We run the night fire watch in covered markets for the traders who own them. We want a wheeled patrol robot that finds heat and flame, raises the alarm and attacks a small fire until the fire service comes.

1. Thirty a year, as a middle-priced product: cost counts, but reliability comes first.
2. It patrols at 5 km/h and works 8 hours on a charge. It recharges at a dock, unattended, within 4 hours.
3. It turns round and moves sideways in aisles 900 mm wide.
4. It is no taller than 1,100 mm and no heavier than 85 kg, with a full extinguisher.
5. It crosses 10 mm sills and uneven paving, and drives and stands on ramps of 1 in 10.
6. Thermal and video cameras look all round, from 25° down to 50° up.
7. It carries our stock 2 kg powder extinguisher: 110 mm across, about 330 mm long, usable lying down, with a lever valve that takes 140 N at the grip. The powder goes where the cameras look and reaches 3 m.
8. Powder flows only on an armed command. A power failure or an emergency stop ends the discharge.
9. A person pushing its head with 150 N, from the side or the front, neither topples nor breaks it.
10. It stands fast when power fails, yet one person can push it away with a flat battery.
11. It warns by siren and voice, and calls out over the mobile network.
12. The halls are unheated, dusty and damp, and stalls are washed down nearby.
13. The maker is a small machinery builder with machining, sheet-metal, welding, plastics and electronics benches. It has regional suppliers for castings, mouldings, gears, springs, rubber, profiles and finishing.

The designer's answer:

**What the aisle and the push ask for**

I start with the loads. A first tally of pieces gives about 94 kg, above the 85 kg asked, so I size everything with 94 kg: 922 N, or about 231 N on each of four wheels. For a sill taken at speed I put 660 N on one wheel, 2.9 times its static share. A 150 N push on a head 987 mm up makes 148 N m at the floor.

The aisle decides the running gear. Two driven wheels with castors can't move sideways. Four fixed wheels, skid-steered, can't either, and they barely turn: with friction of 0.8, a 360 mm wheelbase and a 392 mm track, each wheel would need 185 × 180 / 266 × 0.11 = 13.8 N m, more than the peak of a motor that fits the wheel. So each of the four wheels steers, by ±125°. The body then turns within a circle of about 755 mm.

The motor sits in the wheel. A motor only 60 mm long beside the fork's leg would reach 128 mm from the steering axis, and the battery's tub is about 116 mm away. The hub motor gives 5 N m, 12 N m at peak. A 1 in 10 ramp takes 92 N plus some 18 N of rolling drag, or 3 N m a wheel. Starting against a 10 mm sill takes 231 N × 45.8 mm = 10.6 N m. At 121 rpm the 220 mm tyre runs 5 km/h.

Each wheel hangs on one leg milled from 6061 plate. The weakest line of the 12 mm crown runs through the shaft's screws beside the cable groove. A tyre that skids sideways bends it hardest: (185 × 231 + 231 × 33) N mm over 480 mm³ is 105 MPa, against some 240 for 6061-T6. The steering shaft runs in two 6205 bearings, 36 mm apart. The same skid loads the lower one with (185 × 298 + 231 × 16) / 36 = 1.63 kN, against a static rating near 7.8 kN. Turning a braked wheel on the spot takes about 5.4 N m (3 from the 16 mm offset, the rest from scrub over a patch of 20 mm radius). The 60 W servo with its 50:1 reducer gives 8 N m.

**Four wheels on bad paving, and a hand at the head**

A rigid frame lifts a wheel in the first dip. A freely rocking rear axle keeps all four down, but then the front wheels resist a side push almost alone: 461 N × 0.196 m = 90 N m, plus 24 N m from the rear tyres' grip below the pin. That is less than 148.

So the rear axle rocks on a 16 mm pin, but two captive springs, preloaded to 430 N at 114 mm from the pin, hold it level up to 49 N m. The sum becomes 163 N m. Beyond that the axle yields. The beam meets a rubber buffer at about 3.6°, which is 24 mm of height between the rear wheels.

The frame is a 2 mm steel floor with four 3 mm bulkheads, cut, folded and welded. The rear pair carries the pin, so their middle pillars have haunches and a 19 mm strip runs below each window. I estimate 166 MPa there on a 10 mm sill, against 235 for S235. That needs a test, and since sills come every night, the fatigue life at welds and window corners must be worked out before release.

The 12 kg battery stands in the tunnel between the wheels, where it lowers the centre of mass. It holds 25.6 V × 60 Ah = 1,536 Wh, or 10 hours at 150 W.

**Powder that follows the cameras**

An extinguisher in the head would put 3.4 kg at the top of the mast and swing it about. I lay it across the equipment box instead and lead the powder up. A hose through the mast would twist with every pan movement. A rigid steel pipe of 7 mm bore turns with the head on a rotary union under the mast, so no hose is twisted. A parallelogram link from one pod tilts the nozzle with the cameras.

The stock valve must be squeezed and must close by itself. A ball screw actuator of 300 N pulls a pressing plate against the lever, while an anvil holds the handle. Round its rod lies a spring of 32 N at home and 91 N at full stroke, so 300 − 91 = 209 N are left for the 140 N lever. Without current 20 N run the screw back, so the spring brings it home. Its wire sees 772 MPa at full stroke, so I have it shot-peened. Stop buttons, arming switch and door contact lie in series ahead of the relays that feed the actuator.

**A head that gives way**

Pan and tilt each have the same drive: stepper, single-start worm, bronze wheel of 50 teeth. A spur gear would need a brake in each axis. The worm's lead angle of 3.6° holds by itself. But a locked worm takes the whole of a shove at a pod: 150 N × 109 mm is 16 N m, or 650 N on the teeth. So each wheel sits in a slip clutch set to 6.5 N m, which keeps tooth force at 260 N. Encoders on the outputs keep the position after a slip. Pan runs ±185°, tilt from −30° to +60°.

The pan spindle has two 6810 bearings, 23 mm apart. The push puts 150 × 128.5 / 23 = 0.84 kN on the upper one, and their static rating is over 6 kN.

The head is milled in two halves. Only the left is screwed to the spindle, so the right comes off as a cover.

**Thirty a year**

No piece justifies an injection mould. Shells, chassis and bridges are 5052 sheet, laser-cut and folded; the base and box shells slide on sideways. Forks, housings and head are milled from 6061. Side panels and red covers are ABS, vacuum formed with 3° of draft. Ducts, sensor bezel and link hood are printed in PA12. Shafts are C45 with ground seats. Motors, brakes, reducers, bearings, cameras, scanner, computer and motor drivers are bought; the control and light boards are our own.

One 8 mm cable serves each wheel through the hollow steering shaft. With 0.55 m free, ±125° is 227° a metre, on a cable made for 360°. The head's cables make two slack turns round the powder pipe.

**Building and reaching it**

The frame is welded first. The beams go in from above with their steering housings, then the pivot pin and springs. Drivers and tubs follow, and the wheel modules slide up from below. Then come battery, shell, rails, box, mast and, as one unit, the head.

The extinguisher leaves through the left door once the red covers, hose, straps and one thumb screw are off. Changing the battery is a workshop job: wheels on blocks, belly covers off, eight screws, tub down on a jack. I accept that for the low centre of mass.

**Check against the brief**

- Speed and endurance: met by calculation, 5 km/h and 10 hours with a new battery. With 5% held back, 8 hours take 83% of its capacity, so below that it must be replaced. Charging: 60 Ah at 20 A is 3 hours, met by calculation above freezing. Below 0 °C this battery must not be charged, so it needs a heating mat, which isn't in the model yet; the dock and the approach to it are still to be built and tested.
- Aisle: met, 755 mm in 900, and about 812 once the wheels have moved out.
- Height: met, 1,091 mm with the sunshades at full tilt. Mass: missed, about 94 kg against 85. The milled head and forks are where I would look first, but together they weigh less than the 9 kg, and every kilo saved makes the robot easier to topple. I see no cheap cure, so I ask the buyer: would 94 kg do, and a little more for the wider stance below?
- Sill, paving and ramp: drive torque met, but with little over at a sill, where the slightly heavier rear wheels ask 246 N × 45.8 mm = 11.3 of their 12 N m. As the mass is estimated, I count the front pair's push too: 2 × 12 / 0.11 = 218 N, 100 mm above the sill's edge, adds 10.9 N m to each rear wheel. The rear axle follows 24 mm of unevenness. The bulkheads are to be tested; on a 20 mm sill I expect almost no reserve. Four 8 N m brakes, which springs apply when power fails, hold 291 N against 92 on the ramp.
- View: met, all round, −30° to +60°.
- Powder: the stock extinguisher, about 330 mm long, fits between walls 394 mm apart. The aim is met, as two cranks of 27 mm keep the nozzle parallel to the cameras, 45 mm above their tilt axis; the 3 m throw is to be tested.
- Armed command and emergency stop: the contacts in series provide for both; to be tested with the finished boards.
- Discharge ends without power: met by calculation, 32 N at least against the 20 N that run the screw back. But it hangs on one spring, and the peening must not be left out.
- Side push: not shown yet with the wheels straight, where a front wheel lifts at 163 / 0.987 = 165 N. At full steering lock the tyres stand at 171 mm, and it lifts at (79 + 24 + 49) / 0.987 = 154 N. I put the centre of mass some 12 mm behind the middle, which takes 5 to 6 N off both. With straight wheels that leaves about 159 N, too little over 150 while the mass is a guess; the wider stance below makes it (94 + 24 + 49) / 0.987 = 169 N. At full lock the present stance leaves about 149 N, just short of the 150, and less still if the rear tyres stand 13 mm inward and the front ones 13 mm outward, which takes load off the front: missed. All four steering axes must move 20 mm outward, both sideways and lengthwise. In that worst position the front tyres then carry 922 × 175 / 400 = 403 N at 191 mm, and one lifts at (77 + 24 + 49) / 0.987 = 152 N. That is too close to rest on an estimated mass, so it is to be tested with the wheels turned just so. The turning circle grows to about 812 mm, and the longer bulkheads have to be worked out again.
- Push from the front: just as open with the wheels straight, at 922 × 0.168 / 0.987 = 157 N; with the axes moved out it takes 922 × 0.188 / 0.987 = 176 N. Missed with the rear wheels turned crosswise and inward: they stand 16 mm nearer the middle, and 142 N are enough. When the robot stops with them crosswise, the controller must turn them outward, where they take 922 × 0.184 / 0.987 = 172 N. On the move they can still stand inward, and after an emergency stop or a power failure they stay so, because the steering then has no current. But with the axes moved out even that position takes 922 × 0.172 / 0.987 = 161 N. Mass and centre of mass are still estimates, so the load on each axle must be weighed. The strength of pods, pan stop, mast and mast bridge under a push is to be tested.
- Pushing it away: to be tested. A button lifts the brakes while held, fed by a 24 V pack on the charging socket if the battery is flat (the pack isn't in the model yet, and must come with the robot). One person has to hold it and push, which can't be done with a button low on the deck. So it sits on the mast's back, 778 mm up, where the thumb of the pushing hand can hold it down. A collar stands 4 mm above it, so that nobody lifts the brakes by leaning there. The steering stays where it stopped, so at 5% charge, with 3 Ah left, the controller must stop the robot and set the wheels straight. After an emergency stop it can do so only once the stop is reset.
- Alarm: speaker, router and antennas are fitted; loudness and reception are to be tested.
- Damp and dust: seals and filter are in place, to be tested.
- Price: not costed.

The model below still has the narrower stance. I won't release it until the wheels have moved out, the heating mat is in, the bulkheads' fatigue life is worked out and the buyer has agreed to the mass.

design.py (build123d, millimetres) builds the pieces and their assembly, and ends with product, the parts list, where each made piece names the folder of its shop programs. Its other words: bodies: what moves as one, the first standing still; joins: how the copies of a body hold; joints: a tree, each at 0 in the pose drawn; stops: copies that meet at the end of a range; loops: pins that close a linkage; couples: gears, screws, belts and cables; followers: pushed along until they touch; rolls: how it runs on the floor; springs: their two ends; cables: drawn only; order: each copy with the way it comes from, and how far; show: about six seconds of the product at work; along: threaded on before the wire is fixed; pushed: stays until it is moved on; bends: pressed aside as the other moves; yearly: how many are made in a year; spec: the ratings, loads, sizes and flows of such a product; drives: what moves each axis; tools: tool points with their payload; unit: two parts of one bought reducer or screw; tolerances: datums, sizes and fits that matter, by piece. Part 1 of 6:

FILE: design.py
"""Fire patrol robot for covered markets: four steered hub wheels, equipment box, mast and pan-tilt head. The front is -y, its left +x."""

from collections import namedtuple
from math import acos, atan, copysign, cos, degrees, hypot, pi, radians, sin, tan

from build123d import *


# ---------------------------------------------------------------- pose
PAN, TILT = -79, 48
PAN_RANGE, TILT_RANGE, STEER_RANGE, ROCK_RANGE = 185, (-30, 60), 125, 5

# ---------------------------------------------------------------- screw holes, by thread size
PITCH = {3: 0.5, 4: 0.7, 5: 0.8, 6: 1, 8: 1.25}
CORE = {3: 2.5, 4: 3.3, 5: 4.2, 6: 5, 8: 6.8}
CLEAR = {3: 3.4, 4: 4.5, 5: 5.5, 6: 6.6, 8: 9}
CLINCH_HOLE = {3: 4.2, 4: 5.4, 5: 6.4, 6: 8.7}
STANDOFF_HOLE = {3: 4.2, 4: 7.1}
COUNTERSINK = 2.24  # head diameter over thread size, ISO 10642
LEAD_IN, SEAM = 0.5, 0.3
DOWEL_SLIP, DOWEL_POSITION = 0.03, 0.025  # two dowels are fast in one piece and slide in the other, which is reamed over size

# ---------------------------------------------------------------- wheel: along the axle, outward from the steering axis
STEER_X, STEER_Y = 180, 180
TYRE_D, TYRE_W, TYRE_MID, TYRE_R = 220, 52, 16, 20
AXLE_Z = TYRE_D / 2
RIM_D, RIM_BORE, RIM_STEP = 166, 148, 143
RIM_IN, RIM_OUT = -6, 38
COVER_D, COVER_T, COVER_SPIGOT, COVER_CIRCLE = 170, 4, 1.5, 157
HUB_BEARING = (17, 40, 12)  # 6203
HUB_SEAL = (17, 35, 5)
HUB_BOSS_D, HUB_BOSS_END, HUB_FACE, HUB_FACE_D = 50, -23, 44, 100
INNER_BEARING, OUTER_BEARING = -18, 27
STATOR_D, STATOR_BORE, STATOR_FROM, STATOR_TO, STATOR_TEETH = 140, 96, 4, 28, 27
CARRIER_FROM, CARRIER_WEB, CARRIER_BORE, CARRIER_ROOM = 2, 11, 20, 88
BRAKE_D, BRAKE_CIRCLE, BRAKE_DISC, BRAKE_GAP, COUNTER_PLATE = 84, 70, (70, 27, 32), 0.2, 3
DISC_HUB_D, DISC_HUB_FLATS, DISC_HUB_TO = 52, 46, 34  # the hexagon that the brake's disc floats on
DISC_NOSE, DISC_PLAY = (43, 23), 0.3  # the cone ahead of the hexagon, which centres the disc
LEAD_GROOVE, LEAD_PLATE = (9, 2.5), (54, 82, 1)  # the motor's leads lie in the carrier's back, under a plate
AXLE_BORE, AXLE_FLAT, AXLE_PORT, AXLE_PORT_D = 10, 7.5, -2, 6
WHEEL_CABLE, MAST_CABLE, TRUNK_CABLE, HOSE_D = 8, 4, 7, 14

# ---------------------------------------------------------------- fork: from the axle
LEG_IN, LEG_OUT, LEG_FOOT, FORK_T = -68, -24, -26, 40
CROWN, CROWN_T, CROWN_IN, CROWN_OUT = 127, 12, -54, 28
FORK_POCKET, FORK_POCKET_AT, FORK_POCKET_DEPTH = (22, 62, 8), (-44, 70), 10
CLAMP_H, CLAMP_T, CLAMP_ROOM, CLAMP_SCREWS = 50, 8, 27, (11, 16.5)
CLAMP_X = (LEG_IN + LEG_OUT) / 2
CLAMP_SEAT = AXLE_FLAT - 0.5  # the plate presses the axle's flat, not the leg
GROOVE = (10, 10)  # width and depth of the cable groove in the crown
SHAFT_PILOT, SHAFT_SCREWS = (30, 2), (17, 13.5)

# ---------------------------------------------------------------- steering: up from the crown
CROWN_Z = AXLE_Z + CROWN
SHAFT_FLANGE, SHAFT_BORE, SHAFT_BELL, SHAFT_NOTCH = (56, 6), 10, (26, 4, 14), 24
STEER_BEARING, STEER_SEAL = (25, 52, 15), (30, 52, 5)  # 6205
LOWER_BEARING, UPPER_BEARING, BEARING_SHOULDER = 17, 53, 47
CIRCLIP, CIRCLIP_GROOVE = (46, 55, 2), 2.15  # DIN 472
HOUSING_FROM, HOUSING_TO, HOUSING_D, HOUSING_PILOT = 8, 71, 64, 76
HOUSING_FLANGE, HOUSING_SIDE, HOUSING_SQUARE = 60, 96, 80  # the flange lies on top of the beam, clear of floor and boot
REDUCER_TOP, REDUCER_D, REDUCER_CIRCLE, REDUCER_RATIO = 103, 78, 65, 50
SERVO_Z, SERVO_SIDE, SERVO_FROM, SERVO_TO = 87, 40, -66, -155
DRIVE_D, DRIVE_FLAT, DRIVE_TO, SHAFT_TOP = 20, 8.5, 107, 118
STOP_Z, STOP_T, STOP_R, LUG_R, LUG_HALF = 104, 4, 27, 31, 44

# ---------------------------------------------------------------- base
DECK_Z, SKIRT_Z, BASE_HALF_W, SHELL_T = 400, 258, 236, 2
BASE_SIDE = (275, DECK_Z - SKIRT_Z, 5, 34, 35)  # half length on top, height, lean, height of the knee, rake
PANEL_DEPTH, FORMED_WALL, FORMED_PROUD, FORMED_DRAFT, FORMED_CORNERS = 14.5, 2.5, 2.5, 3, (17, 30)
FLOOR_Z, FLOOR_T, FLOOR_HALF, MODULE_HOLE = 259, 2, (234, 257), 90
BOOT_WALL, BOOT_LIP, BOOT_H, BOOT_COLLAR = 1.2, 3, 14, (68, -4, 2)
FLOOR_TOP = FLOOR_Z + FLOOR_T
FRAME_T, FRAME_R = 3, 3
BULKHEAD_GAP, BULKHEAD_HALF, BULKHEAD_TAB, TENON = 59, 231, 21, (60, 30)
BULKHEAD_H = DECK_Z - SHELL_T - FLOOR_TOP
BULKHEAD_WINDOW, GLAND_AT, GLAND_ROOM, EDGE_GUARD = ((32, 205), (19, 112)), (195, 377), 22, (1, 4)  # the guard's wall and lap
BULKHEAD_HAUNCH = (80, 40)  # run and rise of the brace at each foot of the middle pillar, which carries the rear axle's pin
TAB_HOLE, PANEL_SCREW_Z = 18, (322, 380)
BEAM_Z, BEAM_HALF, BEAM_HALF_W, BEAM_H = CROWN_Z + HOUSING_FLANGE - FRAME_T, 230, 56.5, 44
PIVOT_Z, PIVOT_D, BUSH, BUSH_FLANGE = 320, 16, (20, 25), (24, 2)
PIN_HEAD, PIN_KEY_D, PIN_KEY_AT = (36, 5), 4, 13.5  # a dowel keys the head to the bulkhead, so that the nut is worked with one spanner
PIVOT_BLOCK, PIVOT_SCREWS = (40, 100, 40), (13, 35)
BEAM_SEAT_X, BEAM_SEAT_W, BEAM_SCREW_Y = 94, 48, 40
# Two captive springs hold the rear axle level: each presses its lower seat on a post's step with 430 N, and the rising end of the beam lifts that seat.
# So the axle is rigid to 49 N m, more than 150 N at the pods ask of it, and meets a rubber buffer at 3.6 degrees, before a wheel lifts.
SPRING_X, SPRING_Y, BEARER, BUFFER = 114, 36, (32, 8), (30, 17)
Coil = namedtuple("Coil", "wire outer active_coils free_length fitted_length")
AXLE_SPRING, SPRING_POST, SPRING_SEAT_T, SPRING_TRAVEL = Coil(4, 27, 9, 84, 66), (15, 12), 3, 12
TUB_Z, TUB_HALF_W, TUB_HALF_L, TUB_LEAN, TUB_FLANGE = 118, 63, 193, 24, (125, 205)
TUB_FLARE = 2  # of the side walls, which lets the punch into the narrow tub
TUB_STEP = (113, 165)  # y and z of the step that clears a rear tyre at any steering angle, with the axle on its buffer
TUB_H = FLOOR_Z - TUB_Z
BELLY_TOP_HALF, BELLY_FOOT_HALF, BELLY_FOOT_Z, BELLY_LIP, BELLY_TABS = 160, 56, 154, 10, (120, 152)
BELLY_TRIM = (3, 5, 120)  # the black guard on the slanted edges: its bead, its lap and its length
SIDE_TUB_Z, SIDE_TUB_HALF, SIDE_TUB_OUT, SIDE_TUB_FLARE, SIDE_TUB_LEAN = 143, 50, 206, 23, 14
SIDE_TUB_IN = TUB_HALF_W + TUB_H * tan(radians(TUB_FLARE)) + 2  # the battery tub's widest part passes between the side tubs
FLANGE = 19  # screwed flange of the 2 mm sheets
BATTERY, BATTERY_PLUG, PLUG_DEPTH, PLUG_GRIP, PLUG_Y, PLUG_Z = (118, 216, 252), (36, 16, 24), 18, 0.04, -55, 350
STRAP_W, FOAM_T, FOAM_SQUEEZE = 40, 9, 3
RAIL_X, RAIL_W, RAIL_H, RAIL_HALF, RAIL_FLOOR, RAIL_LIP = 142, 40, 20, 266, 7, 3  # slot 8
POST_Y, POST_D = 212, 25
LIGHT, LIGHT_AT, LIGHT_STUD, LIGHT_PLUG = (180, 14), 20, 98, 80
LENS_FLANGE, LENS_PROUD, LENS_ROOM = (212, 24, 5), 1.5, 3
CHARGER, ELECTRODE, ELECTRODE_X, CHARGER_AT = (200, 44, 12), (60, 30, 3), 48, 38
TRUNK_Y, TRUNK_Z, TRUNK_RISE, SWITCH_AT = -150, 420, -10, (-207, 222)

# ---------------------------------------------------------------- box
BOX_Z, BOX_TOP, BOX_HALF_W, RED_DEPTH = 453, 646, 200, 17.5
SPONGE_T, SPONGE_GAP, COVER_FRAME = 3, 2, (9.5, 3)  # foam gaskets, free and squeezed; the frame in a red cover's rim that carries one
BOX_H = BOX_TOP - BOX_Z
BOX_SIDE = (243, BOX_H, 6, 44, 25)
CHASSIS_T, CHASSIS_HALF_L, DOOR, DOOR_SILLS, DOOR_TOP = 3, 234, (-208, 20), (20, 24), 148
TRAY_T, TRAY_UP, TRAY_Y, TRAY_LIP, TRAY_SCREW_UP, TRAY_FIXINGS, TONGUE = 2, 27, (12, 200), 12, 16, (40, 172), 20
BRIDGE_LIP, BRIDGE_TAB, BRIDGE_SCREW_Z, BRIDGE_SCREW_EDGE = 26, 24, 173, 22
MAST_BRIDGE_HALF, SCANNER_BRIDGE_HALF, BRIDGE_WAY, BRIDGE_WAY_X, BRIDGE_CABLES = 82, 56, 24, 32, 12
GRILLE_Y, GRILLE_Z, GRILLE_D, GRILLE_LAP, GRILLE_T, FAN_SQUARE, FAN_WAY = 104, 97, 66, 8, 1, 50, 56
DUCT_BORE, DUCT_RIM, DUCT_WALL, DRAIN_D = 84, 96, 2, 3
ANTENNA, ANTENNA_STUD, ANTENNA_Y = (50, 14), (12, 12), 184
WINDOW, WINDOW_CUT, WINDOW_AT, WINDOW_DEPTH, BEZEL_LIP, PANE = (140, 78), (116, 64), 98, 25, 4, (117, 66, 2)
SONAR_X, SONAR_AT = 178, 21
STOP_BUTTON_X, STOP_BUTTON_AT = 120, 60
SCANNER_Y, SCANNER_D, SCANNER_FOOT, SCANNER_CIRCLE = -180, 78, (104, 8), 92
SCANNER_WINDOW, SCANNER_H, SCANNER_PLUG_X = (48, 76), 96, -72
CYLINDER_D, CYLINDER_L, CYLINDER_FOOT, CYLINDER_Y, CYLINDER_UP = 110, 270, -162, -85, 72
CRADLE_T, CRADLE_END, FOOT_STOP, FOOT_PLAY = 2, 110, (70, 60), 1
SADDLE_X, SADDLE_SCREW_Y, SADDLE_W, SADDLE_T, LINING_T, LINING_SQUEEZE = (-65, 45), 65, 25, 2, 2.5, 0.5
OUTLET_AT, LEVER_PIVOT, LEVER_L, LEVER_RISE, LEVER_BEAD = 296, (9, 318), 88, 12, 3
HANDLE_AT, HANDLE_L, HANDLE_W, HANDLE_T, OUTLET_L = 283, 82, 18, 4, 36
ROD_OFFSET, ROD_CASE, ROD_STROKE, PRESSER_T, ROD_SPRING = 100, (150, 30, 40), 35, 4, Coil(2, 26, 7, 78, 59)  # 32 N at home, 91 N at the end of the stroke; shot-peened
FLARE, FLARE_L, KEEPER, KEEPER_AT, KEEPER_TURN = 25, 17, (8, 5, 5), 27, 42
ROD_FROM = CYLINDER_FOOT + HANDLE_AT - PRESSER_T - ROD_CASE[0]
UNITS = {  # bought electronics: size, and where each stands on the base's floor, the tray or the box's floor
    "Motor driver": ((62, 100, 30), [(x, y) for y in (-54, 54) for x in (-195, 195)]),
    "Contactor": ((56, 56, 58), [(-122, 62)]),
    "Main fuse": ((36, 70, 32), [(-122, -56)]),
    "Charge combiner": ((28, 76, 40), [(75, 64)]),
    "Computer": ((170, 110, 50), [(-100, 136)]),
    "Router": ((90, 74, 28), [(55, 156)]),
    "Converter": ((96, 50, 28), [(-130, 44)]),
    "Amplifier": ((50, 70, 22), [(150, 156)]),
    "Inertial sensor": ((36, 36, 14), [(-40, 44)]),
    "Door sensor": ((30, 26, 32), [(176, -6)])}  # looks over the door's sill at the left red cover
BASE_BOARD, BASE_BOARD_AT = (66, 184), (123, 0)
HEAD_BOARD, HEAD_BOARD_AT = (116, 86), (82, 64)
BOARD_T, BOARD_EDGE, BOARD_POST, BOARD_PROP = 1.6, 5, 10, (7, -8)
BASE_PLUGS = {"supply": (-23, -58), "trunk": (-11, -78.5), "main switch": (-24, 30), "contactor": (-24, 50), "light 1": (0, -86), "light 2": (0, 86), "rescue": (24, 43),
              **{f"driver {k + 1}": (24, 12 * k - 18) for k in range(4)}}
HEAD_PLUGS = {"supply": (-50, -20), "computer": (-12, -37), "door": (52, -22), "stop": (52, 24), "push rod": (38, -37), "tilt motor": (-38, 36), "pan motor": (-22, 36), "pan encoder": (-5, 36),
              "tilt encoder": (11, 36), "arming switch": (25, 36), "lamp": (36, 36)}

# ---------------------------------------------------------------- mast and pan joint
MAST_Y, MAST, MAST_R, MAST_WALL, MAST_TOP = 115, (150, 170), 40, 3, 876
MAST_FOOT_T, MAST_FOOT_PLAY, MAST_CIRCLE, MAST_WAY, MAST_SEAT_CUT = 8, 0.2, 120, 96, 0.5
CAP_T, CAP_DEPTH, CAP_ROUND, CAP_SCREW_Y = 10, 22, 8, 30
MAST_L = MAST_TOP - CAP_T - BOX_TOP
MAST_SWITCH_Y, MAST_SWITCH_Z, MAST_LAMP_Z, ROCKER_CUT = 15, 132, 169, (13, 19.2)
RELEASE_X, RELEASE_D, RELEASE_COLLAR = -17, 12.2, (26, 34, 15, 2)  # beside the mast's seam; the collar's bore, outside, height and floor
NECK_D, NECK_H, NECK_SPIGOT, NECK_CIRCLE, NECK_RECESS = 100, 23, 76, 88, (94, 17.5)
PAN_BEARING, PAN_BEARINGS_AT, PAN_SEAL = (50, 65, 7), (-21, 2), (55, 70, 8)  # 6810 and a DIN 3760 shaft seal
SPINDLE_FLANGE, SPINDLE_CIRCLE, SPINDLE_BORE, SPINDLE_END = (92, 18, 24), 66, 23, -63
BALL_D, BALL_R, BALL_LAND, STOP_SPARE, STOP_GROOVE = 6, 41, 14, 2, (6.4, 3)  # the stops lie 2 degrees past the ranges
PIPE_D, PIPE_WALL, PIPE_R, PIPE_SLANT, PIPE_X, PIPE_KNEE = 10, 1.5, 30, 60, 21.5, 16
UNION_FLATS, UNION_H, UNION_UP, UNION_HEAD = 24, 36, -22, (17, 12)

# ---------------------------------------------------------------- worm drive of pan and tilt
MODULE, TEETH, WORM_D, WORM_HALF, WHEEL_W, BACKLASH = 1, 50, 16, 10, 10, 0.1
LEAD = pi * MODULE
LEAD_ANGLE = degrees(atan(MODULE / WORM_D))
WHEEL_D = MODULE * TEETH / cos(radians(LEAD_ANGLE))
CENTRES = (WHEEL_D + WORM_D) / 2
WHEEL_BORE, WHEEL_HUB, WORM_UP = 30, (42, 10), 24
# Slip clutch: the wheel runs free between two greased plates on the shaft's flat. The nut sets the disc spring to 1.5 kN, so that it slips at 6.5 N m (260 N at the teeth).
CLUTCH_PLATE, CLUTCH_FLAT, CLUTCH_SPRING, NUT_H = (44, 3), 13.5, (45, 1.5, 2), 7
WORM_BEARING, WORM_SPAN, WORM_NECK, WORM_SCREW = (10, 19, 5), 20, 12.4, 15.5  # 6800
STEPPER, STEPPER_SQUARE, STEPPER_PILOT, STEPPER_SHAFT = (42, 34), 31, (22, 2), (5, 20)  # NEMA 17
MOTOR_FACE = WORM_SPAN + WORM_BEARING[2] + STEPPER_PILOT[1]
BRACKET_BASE, BRACKET_HALF, BRACKET_END, BEARING_POST_H, MOTOR_POST_H = 5, 12, -28, 37, 45
RING_D, RING_T, RING_BAND, WHEEL_ROOM, PIN_D = 52, 10, 6, 56, 5  # the pan joint's ring lies against the spindle's step and laps the lower bearing

# ---------------------------------------------------------------- head: from its floor on the pan axis
HEAD_Z = MAST_TOP + SPINDLE_FLANGE[2]
HEAD_HALF_W, HEAD_HALF_L, HEAD_H, HEAD_R, HEAD_ROUND, TILT_Z = 50, 62, 140, 45, 5, 87
LEDGE_Z, LEDGE_Y = 110, -26
HEAD_SIDE, HEAD_WALL, HEAD_FLOOR, HEAD_ROOF = 10, 5, 8, 12
HEAD_ROOM = HEAD_HALF_W - HEAD_SIDE
CORD_D, CORD_GROOVE, CORD_END, STANDPIPE = 2, (2.5, 1.55), 43, 12  # the cord that seals the halves; the spindle's bore ends above the floor
SPINDLE_CABLES, SPINDLE_CABLE_R, SPINDLE_PLUG_L, WEEP_D = (80, 120, 170, 210), 8.3, 10, 2.5
TILT_BEARING, TILT_BEARING_AT, TILT_WAY, TILT_BORE, TILT_SLOT = (25, 37, 7), 41, 33.5, 15, (12, -25, 3)  # 6805
HOLDER, HOLDER_Y, NOZZLE_UP, FITTING = (60, 28, 36), -47, 22, 10
HOLDER_EAR, HOLDER_SLOT, PIPE_NOTCH = (86, 6), (16.4, 4), 12
BARREL_D, BARREL_FLAT, BARREL_SPIGOT, BARREL_STUB, POWDER_WAY, O_RING = 22, 9.5, (12, 17), (8, 3), 7, (9, 1.5)
CRANK_R, CRANK_ANGLE, LINK_T, LINK_GAP, LINK_KNEE = 27, 210, 3, 0.5, (18, -10)  # a parallelogram from the right pod keeps the nozzle in line with the cameras
HOOD_ROOM, HOOD_WALL, HOOD_FOOT_T = 11, 2, 3
POD, POD_R, POD_WALL, POD_HALF, POD_IN = (90, 100), 25, 5, 55, 64
POD_X = POD_IN + POD[0] / 2
POD_CAP_T, POD_SPIGOT, POD_ROUND, POD_ROOM = 10, 10, 4, (64, 74)
HUB_FLANGE, HUB_CIRCLE, HUB_PILOT, HUB_BOSS, HUB_KEY = (66, 8), 52, (36, 12), 32, (5, 16, 3)
V_RING_D, CAMERA_PLUG = 40, (9, 4, 8)  # the flat plug passes between pipe and spindle
EYE_D, EYE_UP, GLASS, GASKET_T, SHELF_Z = 48, 5, (56, 3), 1, -32
SHADE_T, SHADE_FRONT, SHADE_BACK, SHADE_WRAP = 1.5, -90, 62, 55


# ================================================================ places and features
UP, DOWN, LEFT, RIGHT, BACK, FRONT = (0, 0, 1), (0, 0, -1), (1, 0, 0), (-1, 0, 0), (0, 1, 0), (0, -1, 0)
HERE, FLIP, TURN = Location(), Rot(180, 0, 0), Rot(0, 0, 180)
STANDING, HANGING = (Align.CENTER, Align.CENTER, Align.MIN), (Align.CENTER, Align.CENTER, Align.MAX)


def both(size, about=0):
    return (about - size, about + size)


def frame(origin, x_dir, z_dir):
    return Plane(origin, x_dir=x_dir, z_dir=z_dir).location


def spots(way, xs, ys, zs):
    """A grid of places whose z axes point along way."""
    xs, ys, zs = (v if isinstance(v, (tuple, list)) else [v] for v in (xs, ys, zs))
    return [frame((x, y, z), BACK if way[0] else LEFT, way) for z in zs for y in ys for x in xs]


def ring(way, z, circle, count, start=0):
    return [Rot(0, 0, start + 360 * k / count) * spots(way, circle / 2, 0, z)[0] for k in range(count)]


def within(frames, places):
    frames, places = ([v] if isinstance(v, Location) else v for v in (frames, places))
    return [f * p for f in frames for p in places]


def raised(places, height):
    return within(places, Pos(0, 0, height))


def behind(places, thickness):
    """The same places on the far face of a wall, looking the other way."""
    return within(places, Pos(0, 0, -thickness) * FLIP)


def outline(plane, points):
    """A polygon; a third number is the radius of that corner."""
    with BuildSketch(plane) as sketch:
        Polygon(*[p[:2] for p in points], align=None)
        for x, y, radius in (p for p in points if len(p) > 2):
            fillet(sketch.vertices().sort_by_distance((x, y, 0))[0], radius)
    return sketch.sketch


def rectangle(xs, ys, radius=0):
    corners = [(xs[0], ys[0]), (xs[1], ys[0]), (xs[1], ys[1]), (xs[0], ys[1])]
    return [(*p, radius) for p in corners] if radius else corners


def centred(width, height, radius=0):
    return rectangle(both(width / 2), both(height / 2), radius)


def mirrored(half):
    """An outline from its +x half."""
    return [*half, *[(-p[0], *p[1:]) for p in reversed(half)]]


def section(*points):
    """Half section of a turned piece from (diameter, z); a third number is the chamfer of that corner."""
    with BuildSketch(Plane.XZ) as sketch:
        Polygon(*[(p[0] / 2, p[1]) for p in points], align=None)
        for d, z, size in (p for p in points if len(p) > 2):
            chamfer(sketch.vertices().sort_by_distance((d / 2, z, 0))[0], size)
    return sketch.sketch


def tube(bore, outside, start, end, edge=0):
    corners = [(bore, start), (outside, start), (outside, end), (bore, end)]
    return section(*[(*p, edge) if edge and p[0] else p for p in corners])


def block(xs, ys, zs, mode=Mode.ADD):
    with Locations((sum(xs) / 2, sum(ys) / 2, sum(zs) / 2)):
        Box(abs(xs[1] - xs[0]), abs(ys[1] - ys[0]), abs(zs[1] - zs[0]), mode=mode)


def boss(places, d, height):
    with Locations(*places):
        Cylinder(d / 2, height, align=STANDING)


def drill(places, d, depth):
    with Locations(*places):
        Cylinder(d / 2, depth, align=HANGING, mode=Mode.SUBTRACT)


def tap(places, size, depth):
    """Blind tapped holes: the core runs two pitches further."""
    drill(places, size, depth)
    drill(places, CORE[size], depth + 2 * PITCH[size])


def cone(places, d, bottom_d):
    with Locations(*places):
        Cone(bottom_d / 2, d / 2, (d - bottom_d) / 2, align=HANGING, mode=Mode.SUBTRACT)


def countersink(places, size, depth):
    drill(places, CLEAR[size], depth)
    cone(places, COUNTERSINK * size, CLEAR[size])


def seat(places, d, depth):
    """A bore with its lead-in."""
    drill(places, d, depth)
    cone(places, d + 2 * LEAD_IN, d)


def pocket(place, points, depth):
    plane = Plane(place)
    extrude(outline(plane, points), depth, dir=-plane.z_dir, mode=Mode.SUBTRACT)


class Leaf(namedtuple("Leaf", "place t r angle", defaults=[0])):
    """A flat of a folded sheet, from z = 0 to t of its place. A folded leaf's y runs away from the bend at its root."""

    def fold(self, middle, way, angle, r=None):
        r = r or self.r
        axis = Pos(0, 0, self.t + r if angle > 0 else -r)
        return Leaf(self.place * Pos(*middle) * Rot(0, 0, way - 90) * axis * Rot(angle, 0, 0) * axis.inverse(), self.t, r, angle)

    def setback(self, angle, r=None):
        return ((r or self.r) + self.t) * tan(radians(abs(angle) / 2))

    def top(self, xs, ys):
        return within(self.place, spots(UP, xs, ys, self.t))

    def under(self, xs, ys):
        return within(self.place, spots(DOWN, xs, ys, 0))


def plate(leaf, points):
    """A leaf of that outline, and the bend along its root."""
    plane = Plane(leaf.place)
    extrude(outline(plane, points), leaf.t, dir=plane.z_dir)
    if leaf.angle:
        root = [p[0] for p in points if p[1] == 0]
        edge = Plane(plane.origin, x_dir=plane.x_dir, z_dir=-plane.y_dir)
        centre, way = (leaf.t + leaf.r, -1) if leaf.angle > 0 else (-leaf.r, 1)
        revolve(outline(edge, rectangle((min(root), max(root)), (0, leaf.t))), Axis(plane.from_local_coords((0, 0, centre)), plane.x_dir * way), abs(leaf.angle))


def flange(leaf, half, length, radius=3):
    plate(leaf, mirrored([(half, 0), (half, length, radius)]))


def flank(side, grow=0):
    """Top corner, knee and lower end (y, z) of a shell's side view, grown outward."""
    half, height, lean, knee, rake = side
    knee_y = half + (height - knee) * tan(radians(lean))
    corners, normals = [(half, height), (knee_y, knee), (knee_y - knee * tan(radians(rake)), 0)], [90, lean, -rake, -90]
    steps = [(grow / cos(radians(a - b) / 2), radians(a + b) / 2) for a, b in zip(normals, normals[1:])]
    return [(y + step * cos(way), z + step * sin(way)) for (y, z), (step, way) in zip(corners, steps)]


class Wrap:
    """A shell folded round top, ends and chamfers; its origin is the middle of its upper face. Index 0 is the front, 1 the rear."""

    def __init__(self, side, half_width, top_r=5, knee_r=3):
        half, height, lean, knee, rake = side
        self.half_width, self.top = half_width - SEAM, Leaf(Pos(0, 0, -SHELL_T), SHELL_T, top_r)
        upper, lower = self.top.setback(90 - lean), self.top.setback(lean + rake, knee_r)
        self.half, self.end_l, self.chamfer_l = half - upper, (height - knee) / cos(radians(lean)) - upper - lower, knee / cos(radians(rake)) - lower
        self.ends = [self.top.fold((0, way * self.half), way * 90, lean - 90) for way in (-1, 1)]
        self.chamfers = [end.fold((0, self.end_l), 90, -lean - rake, knee_r) for end in self.ends]

    def build(self):
        plate(self.top, rectangle(both(self.half_width), both(self.half)))
        for end, chamfer_leaf in zip(self.ends, self.chamfers):
            plate(end, rectangle(both(self.half_width), (0, self.end_l)))
            plate(chamfer_leaf, rectangle(both(self.half_width), (0, self.chamfer_l)))


# ================================================================ standard parts
def make_screw(standard, size, length):
    head = {"ISO4762": {3: 5.5, 4: 7, 5: 8.5, 6: 10, 8: 13}, "ISO7380": {3: 5.7, 4: 7.6, 5: 9.5, 6: 10.5, 8: 14}}.get(standard, {}).get(size)
    height = {"ISO4762": size, "ISO7380": 0.55 * size}.get(standard, 0)
    shank = [(0, -length), (size, -length, 0.1 * size)]
    crown = {"ISO4762": lambda: [(size, 0), (head, 0), (head, height, 0.1 * size)],
             "ISO7380": lambda: [(size, 0), (head, 0), (head, 0.15 * height), (0.88 * head, 0.45 * height), (0.68 * head, 0.75 * height), (0.45 * head, height)],
             "ISO10642": lambda: [(size, (1 - COUNTERSINK) * size / 2), (COUNTERSINK * size, 0)],
             "ISO4026": lambda: [(size, 0)]}[standard]()
    with BuildPart() as screw:
        revolve(section(*shank, *crown, (0, height)), Axis.Z)
        with BuildSketch(Plane.XY.offset(height)):
            RegularPolygon({"ISO4762": 0.45, "ISO4026": 0.28}.get(standard, 0.35) * size, 6)
        extrude(amount=-0.4 * size, mode=Mode.SUBTRACT)
    return screw.part


def make_nut(size, flats, height):
    with BuildPart() as nut:
        with BuildSketch():
            RegularPolygon(flats / 2, 6, major_radius=False)
            Circle(size / 2, mode=Mode.SUBTRACT)
        extrude(amount=height)
    return nut.part


def make_lock_nut(size, flats, height):
    with BuildPart() as nut:
        add(make_nut(size, flats, 0.75 * height))
        revolve(section((size, 0), (flats - 1, 0), (flats - 1, height, 1), (size, height)), Axis.Z)
    return nut.part


def make_clinch_nut(size):
    d, height = {3: (6.3, 1.5), 4: (7.9, 2), 5: (8.7, 2), 6: (11, 4)}[size]
    with BuildPart() as nut:
        revolve(section((size, -0.9), (CLINCH_HOLE[size], -0.9), (CLINCH_HOLE[size], 0), (d, 0), (d, height), (size, height)), Axis.Z)
    return nut.part


def make_ring(bore, outside, height, edge=0):
    """Washers, seals, bushes, standoffs, pins and panes."""
    with BuildPart() as part:
        revolve(tube(bore, outside, 0, height, edge), Axis.Z)
    return part.part


def make_race(bearing, outer):
    bore, outside, width = bearing
    split = bore + 0.32 * (outside - bore)
    return make_ring(split + 0.5, outside, width, 0.3) if outer else make_ring(bore, split, width, 0.3)


# ================================================================ hub motor
RIM_HOLES = [ring(DOWN, RIM_IN, COVER_CIRCLE, 6), ring(UP, RIM_OUT, COVER_CIRCLE, 6)]
RIM_THREAD = 10
COVER_HOLES = [raised(holes, COVER_T) for holes in RIM_HOLES]
BRAKE_HOLES = ring(DOWN, CARRIER_FROM, BRAKE_CIRCLE, 3, 90)
BRAKE_LEAD = spots(DOWN, -22, -2, CARRIER_FROM)
LEAD_GROOVES = [rectangle((way * 13, way * (STATOR_BORE / 2 + 8)), both(LEAD_GROOVE[0] / 2), 4) for way in (1, -1)]
AXLE_COLLAR = 22
AXLE_PORTS = spots(RIGHT, -AXLE_COLLAR / 2, 0, AXLE_PORT)
AXLE_END = OUTER_BEARING + HUB_BEARING[2] - 0.5
AXLE_STEP = OUTER_BEARING - 0.1  # end play: the cover screws put no load through the balls
AXLE_SLIP, CARRIER_PRESS, BEARING_PRESS, BEARING_SLIP, SEAT_PRESS = 0.03, 0.04, 0.01, 0.015, 0.02  # shafts k6, or g6 where a ring slides on; seats N7, or H7 where a ring slides in
HUB_SEAT, WORM_SEAT = HUB_BEARING[1] - SEAT_PRESS, WORM_BEARING[1] - SEAT_PRESS / 2


def make_tyre():
    inner, outer = both(TYRE_W / 2, TYRE_MID)
    bead, wall, tread = RIM_D / 2, COVER_D / 2 + 0.5, TYRE_D / 2
    with BuildPart() as tyre:
        revolve(outline(Plane.XZ, [(bead, RIM_IN), (wall, RIM_IN), (wall + 2.5, inner), (tread, inner, TYRE_R), (tread, outer, TYRE_R), (wall + 2.5, outer), (wall, RIM_OUT), (bead, RIM_OUT)]), Axis.Z)
        for z in both(8, TYRE_MID):
            revolve(tube(TYRE_D - 5, TYRE_D + 2, z - 1, z + 1), Axis.Z, mode=Mode.SUBTRACT)
    return tyre.part


def make_rim():
    step_to = RIM_OUT - 4
    with BuildPart() as rim:
        revolve(section((RIM_BORE, RIM_IN, LEAD_IN), (RIM_D, RIM_IN, LEAD_IN), (RIM_D, RIM_OUT, LEAD_IN), (RIM_BORE, RIM_OUT, LEAD_IN),
                        (RIM_BORE, step_to), (RIM_STEP, step_to), (RIM_STEP, STATOR_TO), (RIM_BORE, STATOR_TO)), Axis.Z)
        tap(RIM_HOLES[0] + RIM_HOLES[1], 4, RIM_THREAD)
    return rim.part


def make_inner_cover():
    face, spigot_d, spigot_to = RIM_IN - COVER_T, RIM_BORE - 0.05, RIM_IN + COVER_SPIGOT
    with BuildPart() as cover:
        revolve(section((HUB_SEAL[1], HUB_BOSS_END, LEAD_IN), (HUB_BOSS_D, HUB_BOSS_END, 1), (HUB_BOSS_D, face - 3), (HUB_BOSS_D + 12, face), (COVER_D, face, 1), (COVER_D, RIM_IN),
                        (spigot_d, RIM_IN), (spigot_d, spigot_to, LEAD_IN), (HUB_SEAT, spigot_to, LEAD_IN), (HUB_SEAT, INNER_BEARING), (HUB_SEAL[1], INNER_BEARING)), Axis.Z)
        countersink(COVER_HOLES[0], 4, COVER_T)
    return cover.part


def hexagon(flats):
    return [(flats / 2 / cos(radians(30)) * cos(radians(a)), flats / 2 / cos(radians(30)) * sin(radians(a))) for a in range(0, 360, 60)]


def outer_cover_blank():
    face, spigot_d, spigot_to = RIM_OUT + COVER_T, RIM_BORE - 0.05, RIM_OUT - COVER_SPIGOT
    shoulder, relief_d, tip = OUTER_BEARING + HUB_BEARING[2], HUB_SEAL[1], DISC_NOSE[1]
    with BuildPart() as blank:
        revolve(section((0, HUB_FACE), (HUB_FACE_D, HUB_FACE), (HUB_FACE_D + 20, face), (COVER_D, face, 1), (COVER_D, RIM_OUT), (spigot_d, RIM_OUT), (spigot_d, spigot_to, LEAD_IN),
                        (DISC_HUB_D, spigot_to), (DISC_HUB_D, OUTER_BEARING + 1), (DISC_HUB_FLATS - 0.2, tip + 2.5), DISC_NOSE, (HUB_SEAT, tip, LEAD_IN), (HUB_SEAT, shoulder),
                        (relief_d, shoulder), (relief_d, shoulder + 1), (0, shoulder + 1)), Axis.Z)
    return blank.part


def make_outer_cover():
    """Its bearing is pressed in on the bench. With the brake lifted by 24 V, it slides on the axle by hand: the nose centres the disc, and a turn drops the hexagon in"""
    with BuildPart() as cover:
        add(outer_cover_blank())
        with BuildSketch(Plane.XY.offset(DISC_NOSE[1])):
            Circle(DISC_HUB_D)
            Polygon(*hexagon(DISC_HUB_FLATS), align=None, mode=Mode.SUBTRACT)
        extrude(amount=DISC_HUB_TO - DISC_NOSE[1], mode=Mode.SUBTRACT)
        countersink(COVER_HOLES[1], 4, COVER_T)
    return cover.part


def make_axle():  # the carrier's seat is knurled: it takes the motor's and the brake's torque when hot
    d, shoulder = HUB_BEARING[0], INNER_BEARING + HUB_BEARING[2]
    slip, fit, press, free = d - AXLE_SLIP, d + BEARING_PRESS, CARRIER_BORE + CARRIER_PRESS, CARRIER_BORE - 0.4
    journal = d - BEARING_SLIP
    with BuildPart() as axle:
        revolve(section((AXLE_BORE, LEG_IN, LEAD_IN), (slip, LEG_IN, LEAD_IN), (slip, LEG_OUT - 1), (fit, LEG_OUT), (fit, shoulder), (AXLE_COLLAR, shoulder), (AXLE_COLLAR, CARRIER_FROM),
                        (press, CARRIER_FROM), (press, CARRIER_WEB), (free, CARRIER_WEB + 1), (free, AXLE_STEP), (journal, AXLE_STEP), (journal, AXLE_END, LEAD_IN),
                        (0, AXLE_END), (0, AXLE_PORT + 4), (AXLE_BORE, AXLE_PORT + 4)), Axis.Z)
        block(both(d), (-d, -AXLE_FLAT), (LEG_IN, LEG_OUT), Mode.SUBTRACT)
        drill(AXLE_PORTS, AXLE_PORT_D, AXLE_COLLAR)
    return axle.part


def make_cable_sleeve():  # grips the wheel's cable in the axle's bore, and in the crown's groove under the shaft's flange
    return make_ring(WHEEL_CABLE, AXLE_BORE + 0.4, 10)


def make_stator_carrier():
    seat_d = STATOR_BORE - 0.04
    with BuildPart() as carrier:
        revolve(section((CARRIER_BORE, CARRIER_FROM, LEAD_IN), (STATOR_BORE + 4, CARRIER_FROM), (STATOR_BORE + 4, STATOR_FROM), (seat_d, STATOR_FROM), (seat_d, STATOR_TO, LEAD_IN),
                        (CARRIER_ROOM, STATOR_TO, LEAD_IN), (CARRIER_ROOM, CARRIER_WEB), (CARRIER_BORE, CARRIER_WEB)), Axis.Z)
        drill(BRAKE_HOLES + BRAKE_LEAD, CLEAR[4], CARRIER_WEB - CARRIER_FROM)
        for groove in LEAD_GROOVES:
            pocket(Pos(0, 0, CARRIER_FROM + LEAD_GROOVE[1]), groove, LEAD_GROOVE[1])
    return carrier.part


def make_lead_plate():
    with BuildPart() as cover:
        add(make_ring(*LEAD_PLATE))
        drill(raised(BRAKE_HOLES, CARRIER_FROM), CLEAR[4], LEAD_PLATE[2])
    return cover.part


def make_hub_stator():
    with BuildPart() as stator:
        with BuildSketch(Plane.XY.offset(STATOR_FROM)):
            Circle(STATOR_D / 2)
            Circle(STATOR_BORE / 2, mode=Mode.SUBTRACT)
            with PolarLocations(STATOR_D / 2, STATOR_TEETH):
                Rectangle(6, 2.5, mode=Mode.SUBTRACT)
        extrude(amount=STATOR_TO - STATOR_FROM)
        revolve(tube(STATOR_BORE + 8, STATOR_D - 8, STATOR_FROM - 5, STATOR_TO + 5, 2), Axis.Z)
    return stator.part


def make_magnet_ring():
    with BuildPart() as magnets:
        revolve(tube(STATOR_D + 1.2, RIM_BORE - 0.1, STATOR_FROM, STATOR_TO), Axis.Z)
    return magnets.part


def make_hall_board():
    with BuildPart() as board:
        revolve(tube(STATOR_BORE + 10, STATOR_D - 10, STATOR_FROM - 5 - BOARD_T, STATOR_FROM - 5).rotate(Axis.Z, 150), Axis.Z, 60)
    return board.part


def make_brake_body():  # springs, armature and counter plate are one unit, which keeps its own air gap and spring force
    disc_d, disc_from, disc_to = BRAKE_DISC
    face, counter, room = disc_from - BRAKE_GAP / 2, disc_to + BRAKE_GAP / 2, DISC_HUB_D + 4
    with BuildPart() as body:
        revolve(section((30, CARRIER_WEB), (BRAKE_D, CARRIER_WEB, LEAD_IN), (BRAKE_D, face), (room, face), (room, DISC_NOSE[1] - 1), (30, DISC_NOSE[1] - 1)), Axis.Z)
        boss(ring(UP, face, (BRAKE_D + disc_d) / 2, 3, 60), 5, counter - face)
        revolve(tube(room, BRAKE_D, counter, disc_to + COUNTER_PLATE), Axis.Z)
        drill(raised(BRAKE_HOLES, CARRIER_FROM - CARRIER_WEB), 4, 9)
    return body.part


def make_brake_disc():
    disc_d, disc_from, disc_to = BRAKE_DISC
    with BuildPart() as disc:
        revolve(tube(0, disc_d, disc_from, disc_to), Axis.Z)
        pocket(Pos(0, 0, disc_to), hexagon(DISC_HUB_FLATS + DISC_PLAY), disc_to - disc_from)
        chamfer(disc.edges().filter_by(GeomType.LINE).group_by(Axis.Z)[-1], LEAD_IN)
    return disc.part


# ================================================================ fork and steering
CLAMP_PLACE = frame((CLAMP_X, -AXLE_FLAT, 0), LEFT, FRONT)
CLAMP_HOLES = spots(UP, both(CLAMP_SCREWS[0]), both(CLAMP_SCREWS[1]), CLAMP_T)
LEG_HOLES = spots(FRONT, both(CLAMP_SCREWS[0], CLAMP_X), -CLAMP_SEAT, both(CLAMP_SCREWS[1]))
LEG_THREAD = 15
CROWN_HOLES = spots(UP, both(SHAFT_SCREWS[0]), both(SHAFT_SCREWS[1]), CROWN)
SHAFT_HOLES = spots(UP, both(SHAFT_SCREWS[0]), both(SHAFT_SCREWS[1]), SHAFT_FLANGE[1])
HOUSING_HOLES = spots(DOWN, both(HOUSING_SQUARE / 2), both(HOUSING_SQUARE / 2), HOUSING_FLANGE)
STEER_SEAT, STEER_SEAT_TO, STEER_JOURNAL = STEER_BEARING[1] - SEAT_PRESS, UPPER_BEARING + STEER_BEARING[2], STEER_BEARING[0] - BEARING_SLIP
REDUCER_HOLES = ring(UP, HOUSING_TO, REDUCER_CIRCLE, 4, 45)
REDUCER_THREAD, REDUCER_GRIP = 10, 26.5
STOP_SCREW = spots(UP, -STOP_R, 0, REDUCER_TOP)
RELIEF = (13.7, 2.5)  # of the M16 x 1.5 thread
FORK_OUTLINE = [(LEG_IN, LEG_FOOT, 4), (LEG_OUT, LEG_FOOT, 4), (LEG_OUT, CROWN - CROWN_T, 7), (CROWN_OUT, CROWN - CROWN_T, 2), (CROWN_OUT, CROWN, 2), (CROWN_IN, CROWN, 14), (LEG_IN, CLAMP_H, 80)]
GROOVE_OUTLINE = rectangle((LEG_IN - 6, GROOVE[0] / 2), both(GROOVE[0] / 2), 4)
NOTCH_OUTLINE = rectangle((-SHAFT_NOTCH, -SHAFT_BORE / 2), both(GROOVE[0] / 2), 4)


def make_fork_a():
    with BuildPart() as fork:
        extrude(outline(Plane.XZ, FORK_OUTLINE), FORK_T / 2, both=True)
        drill(spots(RIGHT, LEG_IN, 0, 0), HUB_BEARING[0], LEG_OUT - LEG_IN)
        block((LEG_IN, LEG_OUT), (-FORK_T, -CLAMP_SEAT), (LEG_FOOT, CLAMP_ROOM), Mode.SUBTRACT)
        tap(LEG_HOLES, 6, LEG_THREAD)
        pocket(spots(FRONT, FORK_POCKET_AT[0], -FORK_T / 2, FORK_POCKET_AT[1])[0], centred(*FORK_POCKET), FORK_POCKET_DEPTH)
        seat(spots(UP, 0, 0, CROWN), SHAFT_PILOT[0], SHAFT_PILOT[1] + 0.5)
        pocket(Pos(0, 0, CROWN), GROOVE_OUTLINE, GROOVE[1])
        drill(CROWN_HOLES, 5, CROWN_T + 1)
    return fork.part


def make_fork_b():
    with BuildPart() as fork:
        mirror(make_fork_a(), Plane.XZ)
    return fork.part


def make_clamp_plate():
    with BuildPart() as clamp:
        extrude(outline(Plane.XY, centred(LEG_OUT - LEG_IN - 2, CLAMP_H, 4)), CLAMP_T)
        drill(CLAMP_HOLES, CLEAR[6], CLAMP_T)
    return clamp.part

def make_steering_shaft():  # slides through the inner rings by hand, and its nut clamps them: the wheel's load turns with them
    pilot, fit, drive = SHAFT_PILOT[0] - 0.04, STEER_JOURNAL, DRIVE_D - 0.03
    seat_to, relief_to = STEER_SEAT_TO - 1, DRIVE_TO + RELIEF[1]
    with BuildPart() as shaft:
        revolve(section((SHAFT_BELL[0], -SHAFT_PILOT[1]), (pilot, -SHAFT_PILOT[1], LEAD_IN), (pilot, 0), (SHAFT_FLANGE[0], 0, LEAD_IN), (*SHAFT_FLANGE, LEAD_IN),
                        (STEER_SEAL[0], SHAFT_FLANGE[1]), (STEER_SEAL[0], LOWER_BEARING, LEAD_IN), (fit, LOWER_BEARING), (fit, seat_to, LEAD_IN), (drive, seat_to), (drive, DRIVE_TO, LEAD_IN),
                        (RELIEF[0], DRIVE_TO), (RELIEF[0], relief_to), (16, relief_to), (16, SHAFT_TOP, 1), (SHAFT_BORE, SHAFT_TOP, LEAD_IN), (SHAFT_BORE, SHAFT_BELL[2]), SHAFT_BELL[:2]), Axis.Z)
        extrude(outline(Plane.XY.offset(SHAFT_BELL[1]), NOTCH_OUTLINE), SHAFT_BELL[1] + SHAFT_PILOT[1], dir=DOWN, mode=Mode.SUBTRACT)
        block((DRIVE_FLAT, DRIVE_D), both(DRIVE_D), (seat_to + 0.5, DRIVE_TO), Mode.SUBTRACT)
        countersink(SHAFT_HOLES, 5, SHAFT_FLANGE[1])
    return shaft.part


def make_cable_bush():  # keeps the wheel's cable off the steering shaft's mouth
    bore, grip = WHEEL_CABLE + 0.5, SHAFT_BORE + 0.04
    with BuildPart() as bush:
        revolve(section((bore, -10), (grip, -10, 0.3), (grip, 0), (15, 0), (15, 1.5), (bore, 1.5, 1)), Axis.Z)
    return bush.part


def make_steering_housing():  # warmed to take both bearings from below; the wheel's load presses them against the shoulder
    with BuildPart() as housing:
        boss(spots(UP, 0, 0, HOUSING_FROM), HOUSING_D, HOUSING_FLANGE - HOUSING_FROM)
        boss(spots(DOWN, 0, 0, HOUSING_FLANGE), HOUSING_PILOT, FRAME_T)
        extrude(outline(Plane.XY.offset(HOUSING_FLANGE), centred(HOUSING_SIDE, HOUSING_SIDE, 8)), HOUSING_TO - HOUSING_FLANGE)
        seat(spots(DOWN, 0, 0, HOUSING_FROM), STEER_SEAT, STEER_SEAT_TO - HOUSING_FROM)
        seat(spots(UP, 0, 0, HOUSING_TO), BEARING_SHOULDER, HOUSING_TO - STEER_SEAT_TO)
        drill(spots(UP, 0, 0, LOWER_BEARING), CIRCLIP[1], CIRCLIP_GROOVE)
        drill(HOUSING_HOLES, 8, HOUSING_TO - HOUSING_FLANGE)
        tap(REDUCER_HOLES, 5, REDUCER_THREAD)
    return housing.part


def make_circlip():
    with BuildPart() as circlip:
        revolve(tube(*CIRCLIP[:2], -CIRCLIP[2], 0), Axis.Z, 330)
    return circlip.part


BEARING_GAP = UPPER_BEARING - LOWER_BEARING - STEER_BEARING[2]


def make_bearing_spacer():
    return make_ring(BEARING_SHOULDER, STEER_BEARING[1] - 0.1, BEARING_GAP, LEAD_IN)


def make_bearing_sleeve():  # takes the steering nut's force past the balls
    return make_ring(STEER_BEARING[0] + 0.1, 31, BEARING_GAP, LEAD_IN)


def d_hole(d, flat, play, start, end):
    with BuildSketch(Plane.XY.offset(start)) as hole:
        Circle(d / 2 + play)
        with Locations((flat + play + 5, 0)):
            Rectangle(10, d, mode=Mode.SUBTRACT)
    extrude(hole.sketch, end - start, mode=Mode.SUBTRACT)


def make_stop_disc():
    with BuildPart() as disc:
        with BuildSketch():
            Circle(LUG_R)
            Polygon((0, 0), *[(2 * LUG_R * cos(radians(a)), 2 * LUG_R * sin(radians(a))) for a in both(LUG_HALF)], align=None, mode=Mode.INTERSECT)
            Circle(STOP_R - 7)
        extrude(amount=STOP_T)
        d_hole(DRIVE_D, DRIVE_FLAT, 0.1, 0, STOP_T)
    return disc.part


SERVO_AXIS = frame((0, 0, SERVO_Z), BACK, RIGHT)


def make_reducer_case():
    pilot, pilot_z = BEARING_SHOULDER - 0.05, STEER_SEAT_TO + 1
    with BuildPart() as case:
        revolve(section((40, pilot_z), (pilot, pilot_z), (pilot, HOUSING_TO), (REDUCER_D, HOUSING_TO), (REDUCER_D, REDUCER_TOP, 1),
                        (32.2, REDUCER_TOP), (32.2, HOUSING_TO), (40, HOUSING_TO)), Axis.Z)
        boss(raised(SERVO_AXIS, 30), 30, -SERVO_FROM - 30)
        block((SERVO_FROM, SERVO_FROM + 8), both(SERVO_SIDE / 2), both(SERVO_SIDE / 2, SERVO_Z))
        drill(raised(SERVO_AXIS, -SERVO_FROM), 14.2, -SERVO_FROM - 10)
        drill(raised(REDUCER_HOLES, REDUCER_TOP - HOUSING_TO), CLEAR[5], REDUCER_TOP - HOUSING_TO)
        drill(raised(REDUCER_HOLES, REDUCER_TOP - HOUSING_TO), 9.5, REDUCER_TOP - HOUSING_TO - REDUCER_GRIP)
        drill(STOP_SCREW, 5, 8)
    return case.part


def make_reducer_hub():
    with BuildPart() as hub:
        boss(spots(UP, 0, 0, STEER_SEAT_TO), 32, STOP_Z - STEER_SEAT_TO)
        d_hole(DRIVE_D, DRIVE_FLAT, 0.01, UPPER_BEARING, STOP_Z)
    return hub.part


def make_servo_case():
    with BuildPart() as case:
        with BuildSketch(Plane.XY.offset(-SERVO_FROM)) as body:
            Rectangle(SERVO_SIDE, SERVO_SIDE)
            chamfer(body.vertices(), 5)
        extrude(amount=SERVO_FROM - SERVO_TO)
        drill(spots(DOWN, 0, 0, -SERVO_FROM), 14.2, 6)
        drill(spots(DOWN, 0, 0, 6 - SERVO_FROM), 22, 50)
        drill(spots(DOWN, 0, 0, 56 - SERVO_FROM), 8.2, 12)
    return case.part


def make_servo_rotor():
    with BuildPart() as rotor:
        revolve(section((0, 16.2), (14, 16.2, 1), (14, 8 - SERVO_FROM), (21, 8 - SERVO_FROM), (21, 54 - SERVO_FROM), (8, 54 - SERVO_FROM), (8, 67 - SERVO_FROM), (0, 67 - SERVO_FROM)), Axis.Z)
    return rotor.part


# ================================================================ base frame
FLOOR, TUB, DECK = Pos(0, 0, FLOOR_Z), Pos(0, 0, TUB_Z), Pos(0, 0, DECK_Z)
ENDS = [HERE, TURN]
BULKHEADS = [Pos(0, y + way * BULKHEAD_GAP, FLOOR_TOP) * turn for y in both(STEER_Y) for way, turn in ((-1, TURN), (1, HERE))]
BEAMS = [Pos(0, y, BEAM_Z) for y in both(STEER_Y)]
BEAM_SEATS, SEAT_HOLES = [Pos(x, 0) for x in both(BEAM_SEAT_X)], spots(UP, 0, both(BEAM_SCREW_Y), 0)
BEAM_HOLES = raised(within(BEAM_SEATS, SEAT_HOLES), FRAME_T)
PIVOT_HOLES = spots(DOWN, both(PIVOT_SCREWS[0]), both(PIVOT_SCREWS[1]), 0)
PIVOT_THREAD, PIVOT_UP = 13, PIVOT_Z - BEAM_Z - FRAME_T
RAIL_NUTS = spots(UP, both(RAIL_X), TAB_HOLE, BULKHEAD_H)
PANEL_POSTS = within([Pos(0, TAB_HOLE, z - FLOOR_TOP) for z in PANEL_SCREW_Z], spots(LEFT, BULKHEAD_HALF, 0, 0) + spots(RIGHT, -BULKHEAD_HALF, 0, 0))
FLANGE_HOLE = 10

TUB_FLOOR = Leaf(HERE, SHELL_T, 2)
TUB_HALF = TUB_HALF_W - TUB_FLOOR.setback(90 - TUB_FLARE)
TUB_SIDES = [TUB_FLOOR.fold((way * TUB_HALF, 0), 90 - 90 * way, 90 - TUB_FLARE) for way in (1, -1)]
TUB_FLAT = TUB_HALF_L - TUB_FLOOR.setback(90 - TUB_LEAN)
TUB_ENDS = [TUB_FLOOR.fold((0, way * TUB_FLAT), 90 * way, 90 - TUB_LEAN) for way in (-1, 1)]
STEP_BACK, STEP_UP = TUB_FLOOR.setback(90 - TUB_LEAN), TUB_STEP[1] - TUB_Z
RISER_L, TREAD_L = STEP_UP / cos(radians(TUB_LEAN)) - STEP_BACK - TUB_FLOOR.r * tan(radians(45 - TUB_LEAN / 2)), TUB_FLAT - TUB_STEP[0] - TUB_FLOOR.r * tan(radians(45 - TUB_LEAN / 2))
TUB_RISER = TUB_FLOOR.fold((0, TUB_STEP[0] - STEP_BACK), 90, 90 - TUB_LEAN)
TUB_TREAD = TUB_RISER.fold((0, RISER_L), 90, TUB_LEAN - 90)
TUB_REAR = TUB_TREAD.fold((0, TREAD_L), 90, 90 - TUB_LEAN)
TUB_WALL = (TUB_H - SHELL_T) / cos(radians(TUB_FLARE)) - 2 * TUB_FLOOR.setback(90 - TUB_FLARE) + SHELL_T * tan(radians(45 - TUB_FLARE / 2))
TUB_LIPS = [side.fold((x, TUB_WALL), 90, TUB_FLARE - 90) for side in TUB_SIDES for x in both(sum(TUB_FLANGE) / 2)]
TUB_HOLES = [hole for lip in TUB_LIPS for hole in lip.under(both(25), FLANGE_HOLE)]


def up_slope(z):
    """How far up the tub's end the height z lies."""
    return (z - TUB_Z) / cos(radians(TUB_LEAN)) - TUB_FLOOR.setback(90 - TUB_LEAN)


BELLY = Leaf(HERE, SHELL_T, 2)
BELLIES = [TUB * end.place * Pos(0, up_slope(BELLY_FOOT_Z), -SHELL_T) for end in TUB_ENDS]
BELLY_L = up_slope(FLOOR_Z) - up_slope(BELLY_FOOT_Z) + SHELL_T * tan(radians(TUB_LEAN)) - BELLY.setback(90 + TUB_LEAN)
BELLY_LIPS = [BELLY.fold((x, BELLY_L), 90, 90 + TUB_LEAN) for x in both(sum(BELLY_TABS) / 2)]
BELLY_TAB_HOLES = [lip.top(0, FLANGE)[0] for lip in BELLY_LIPS]
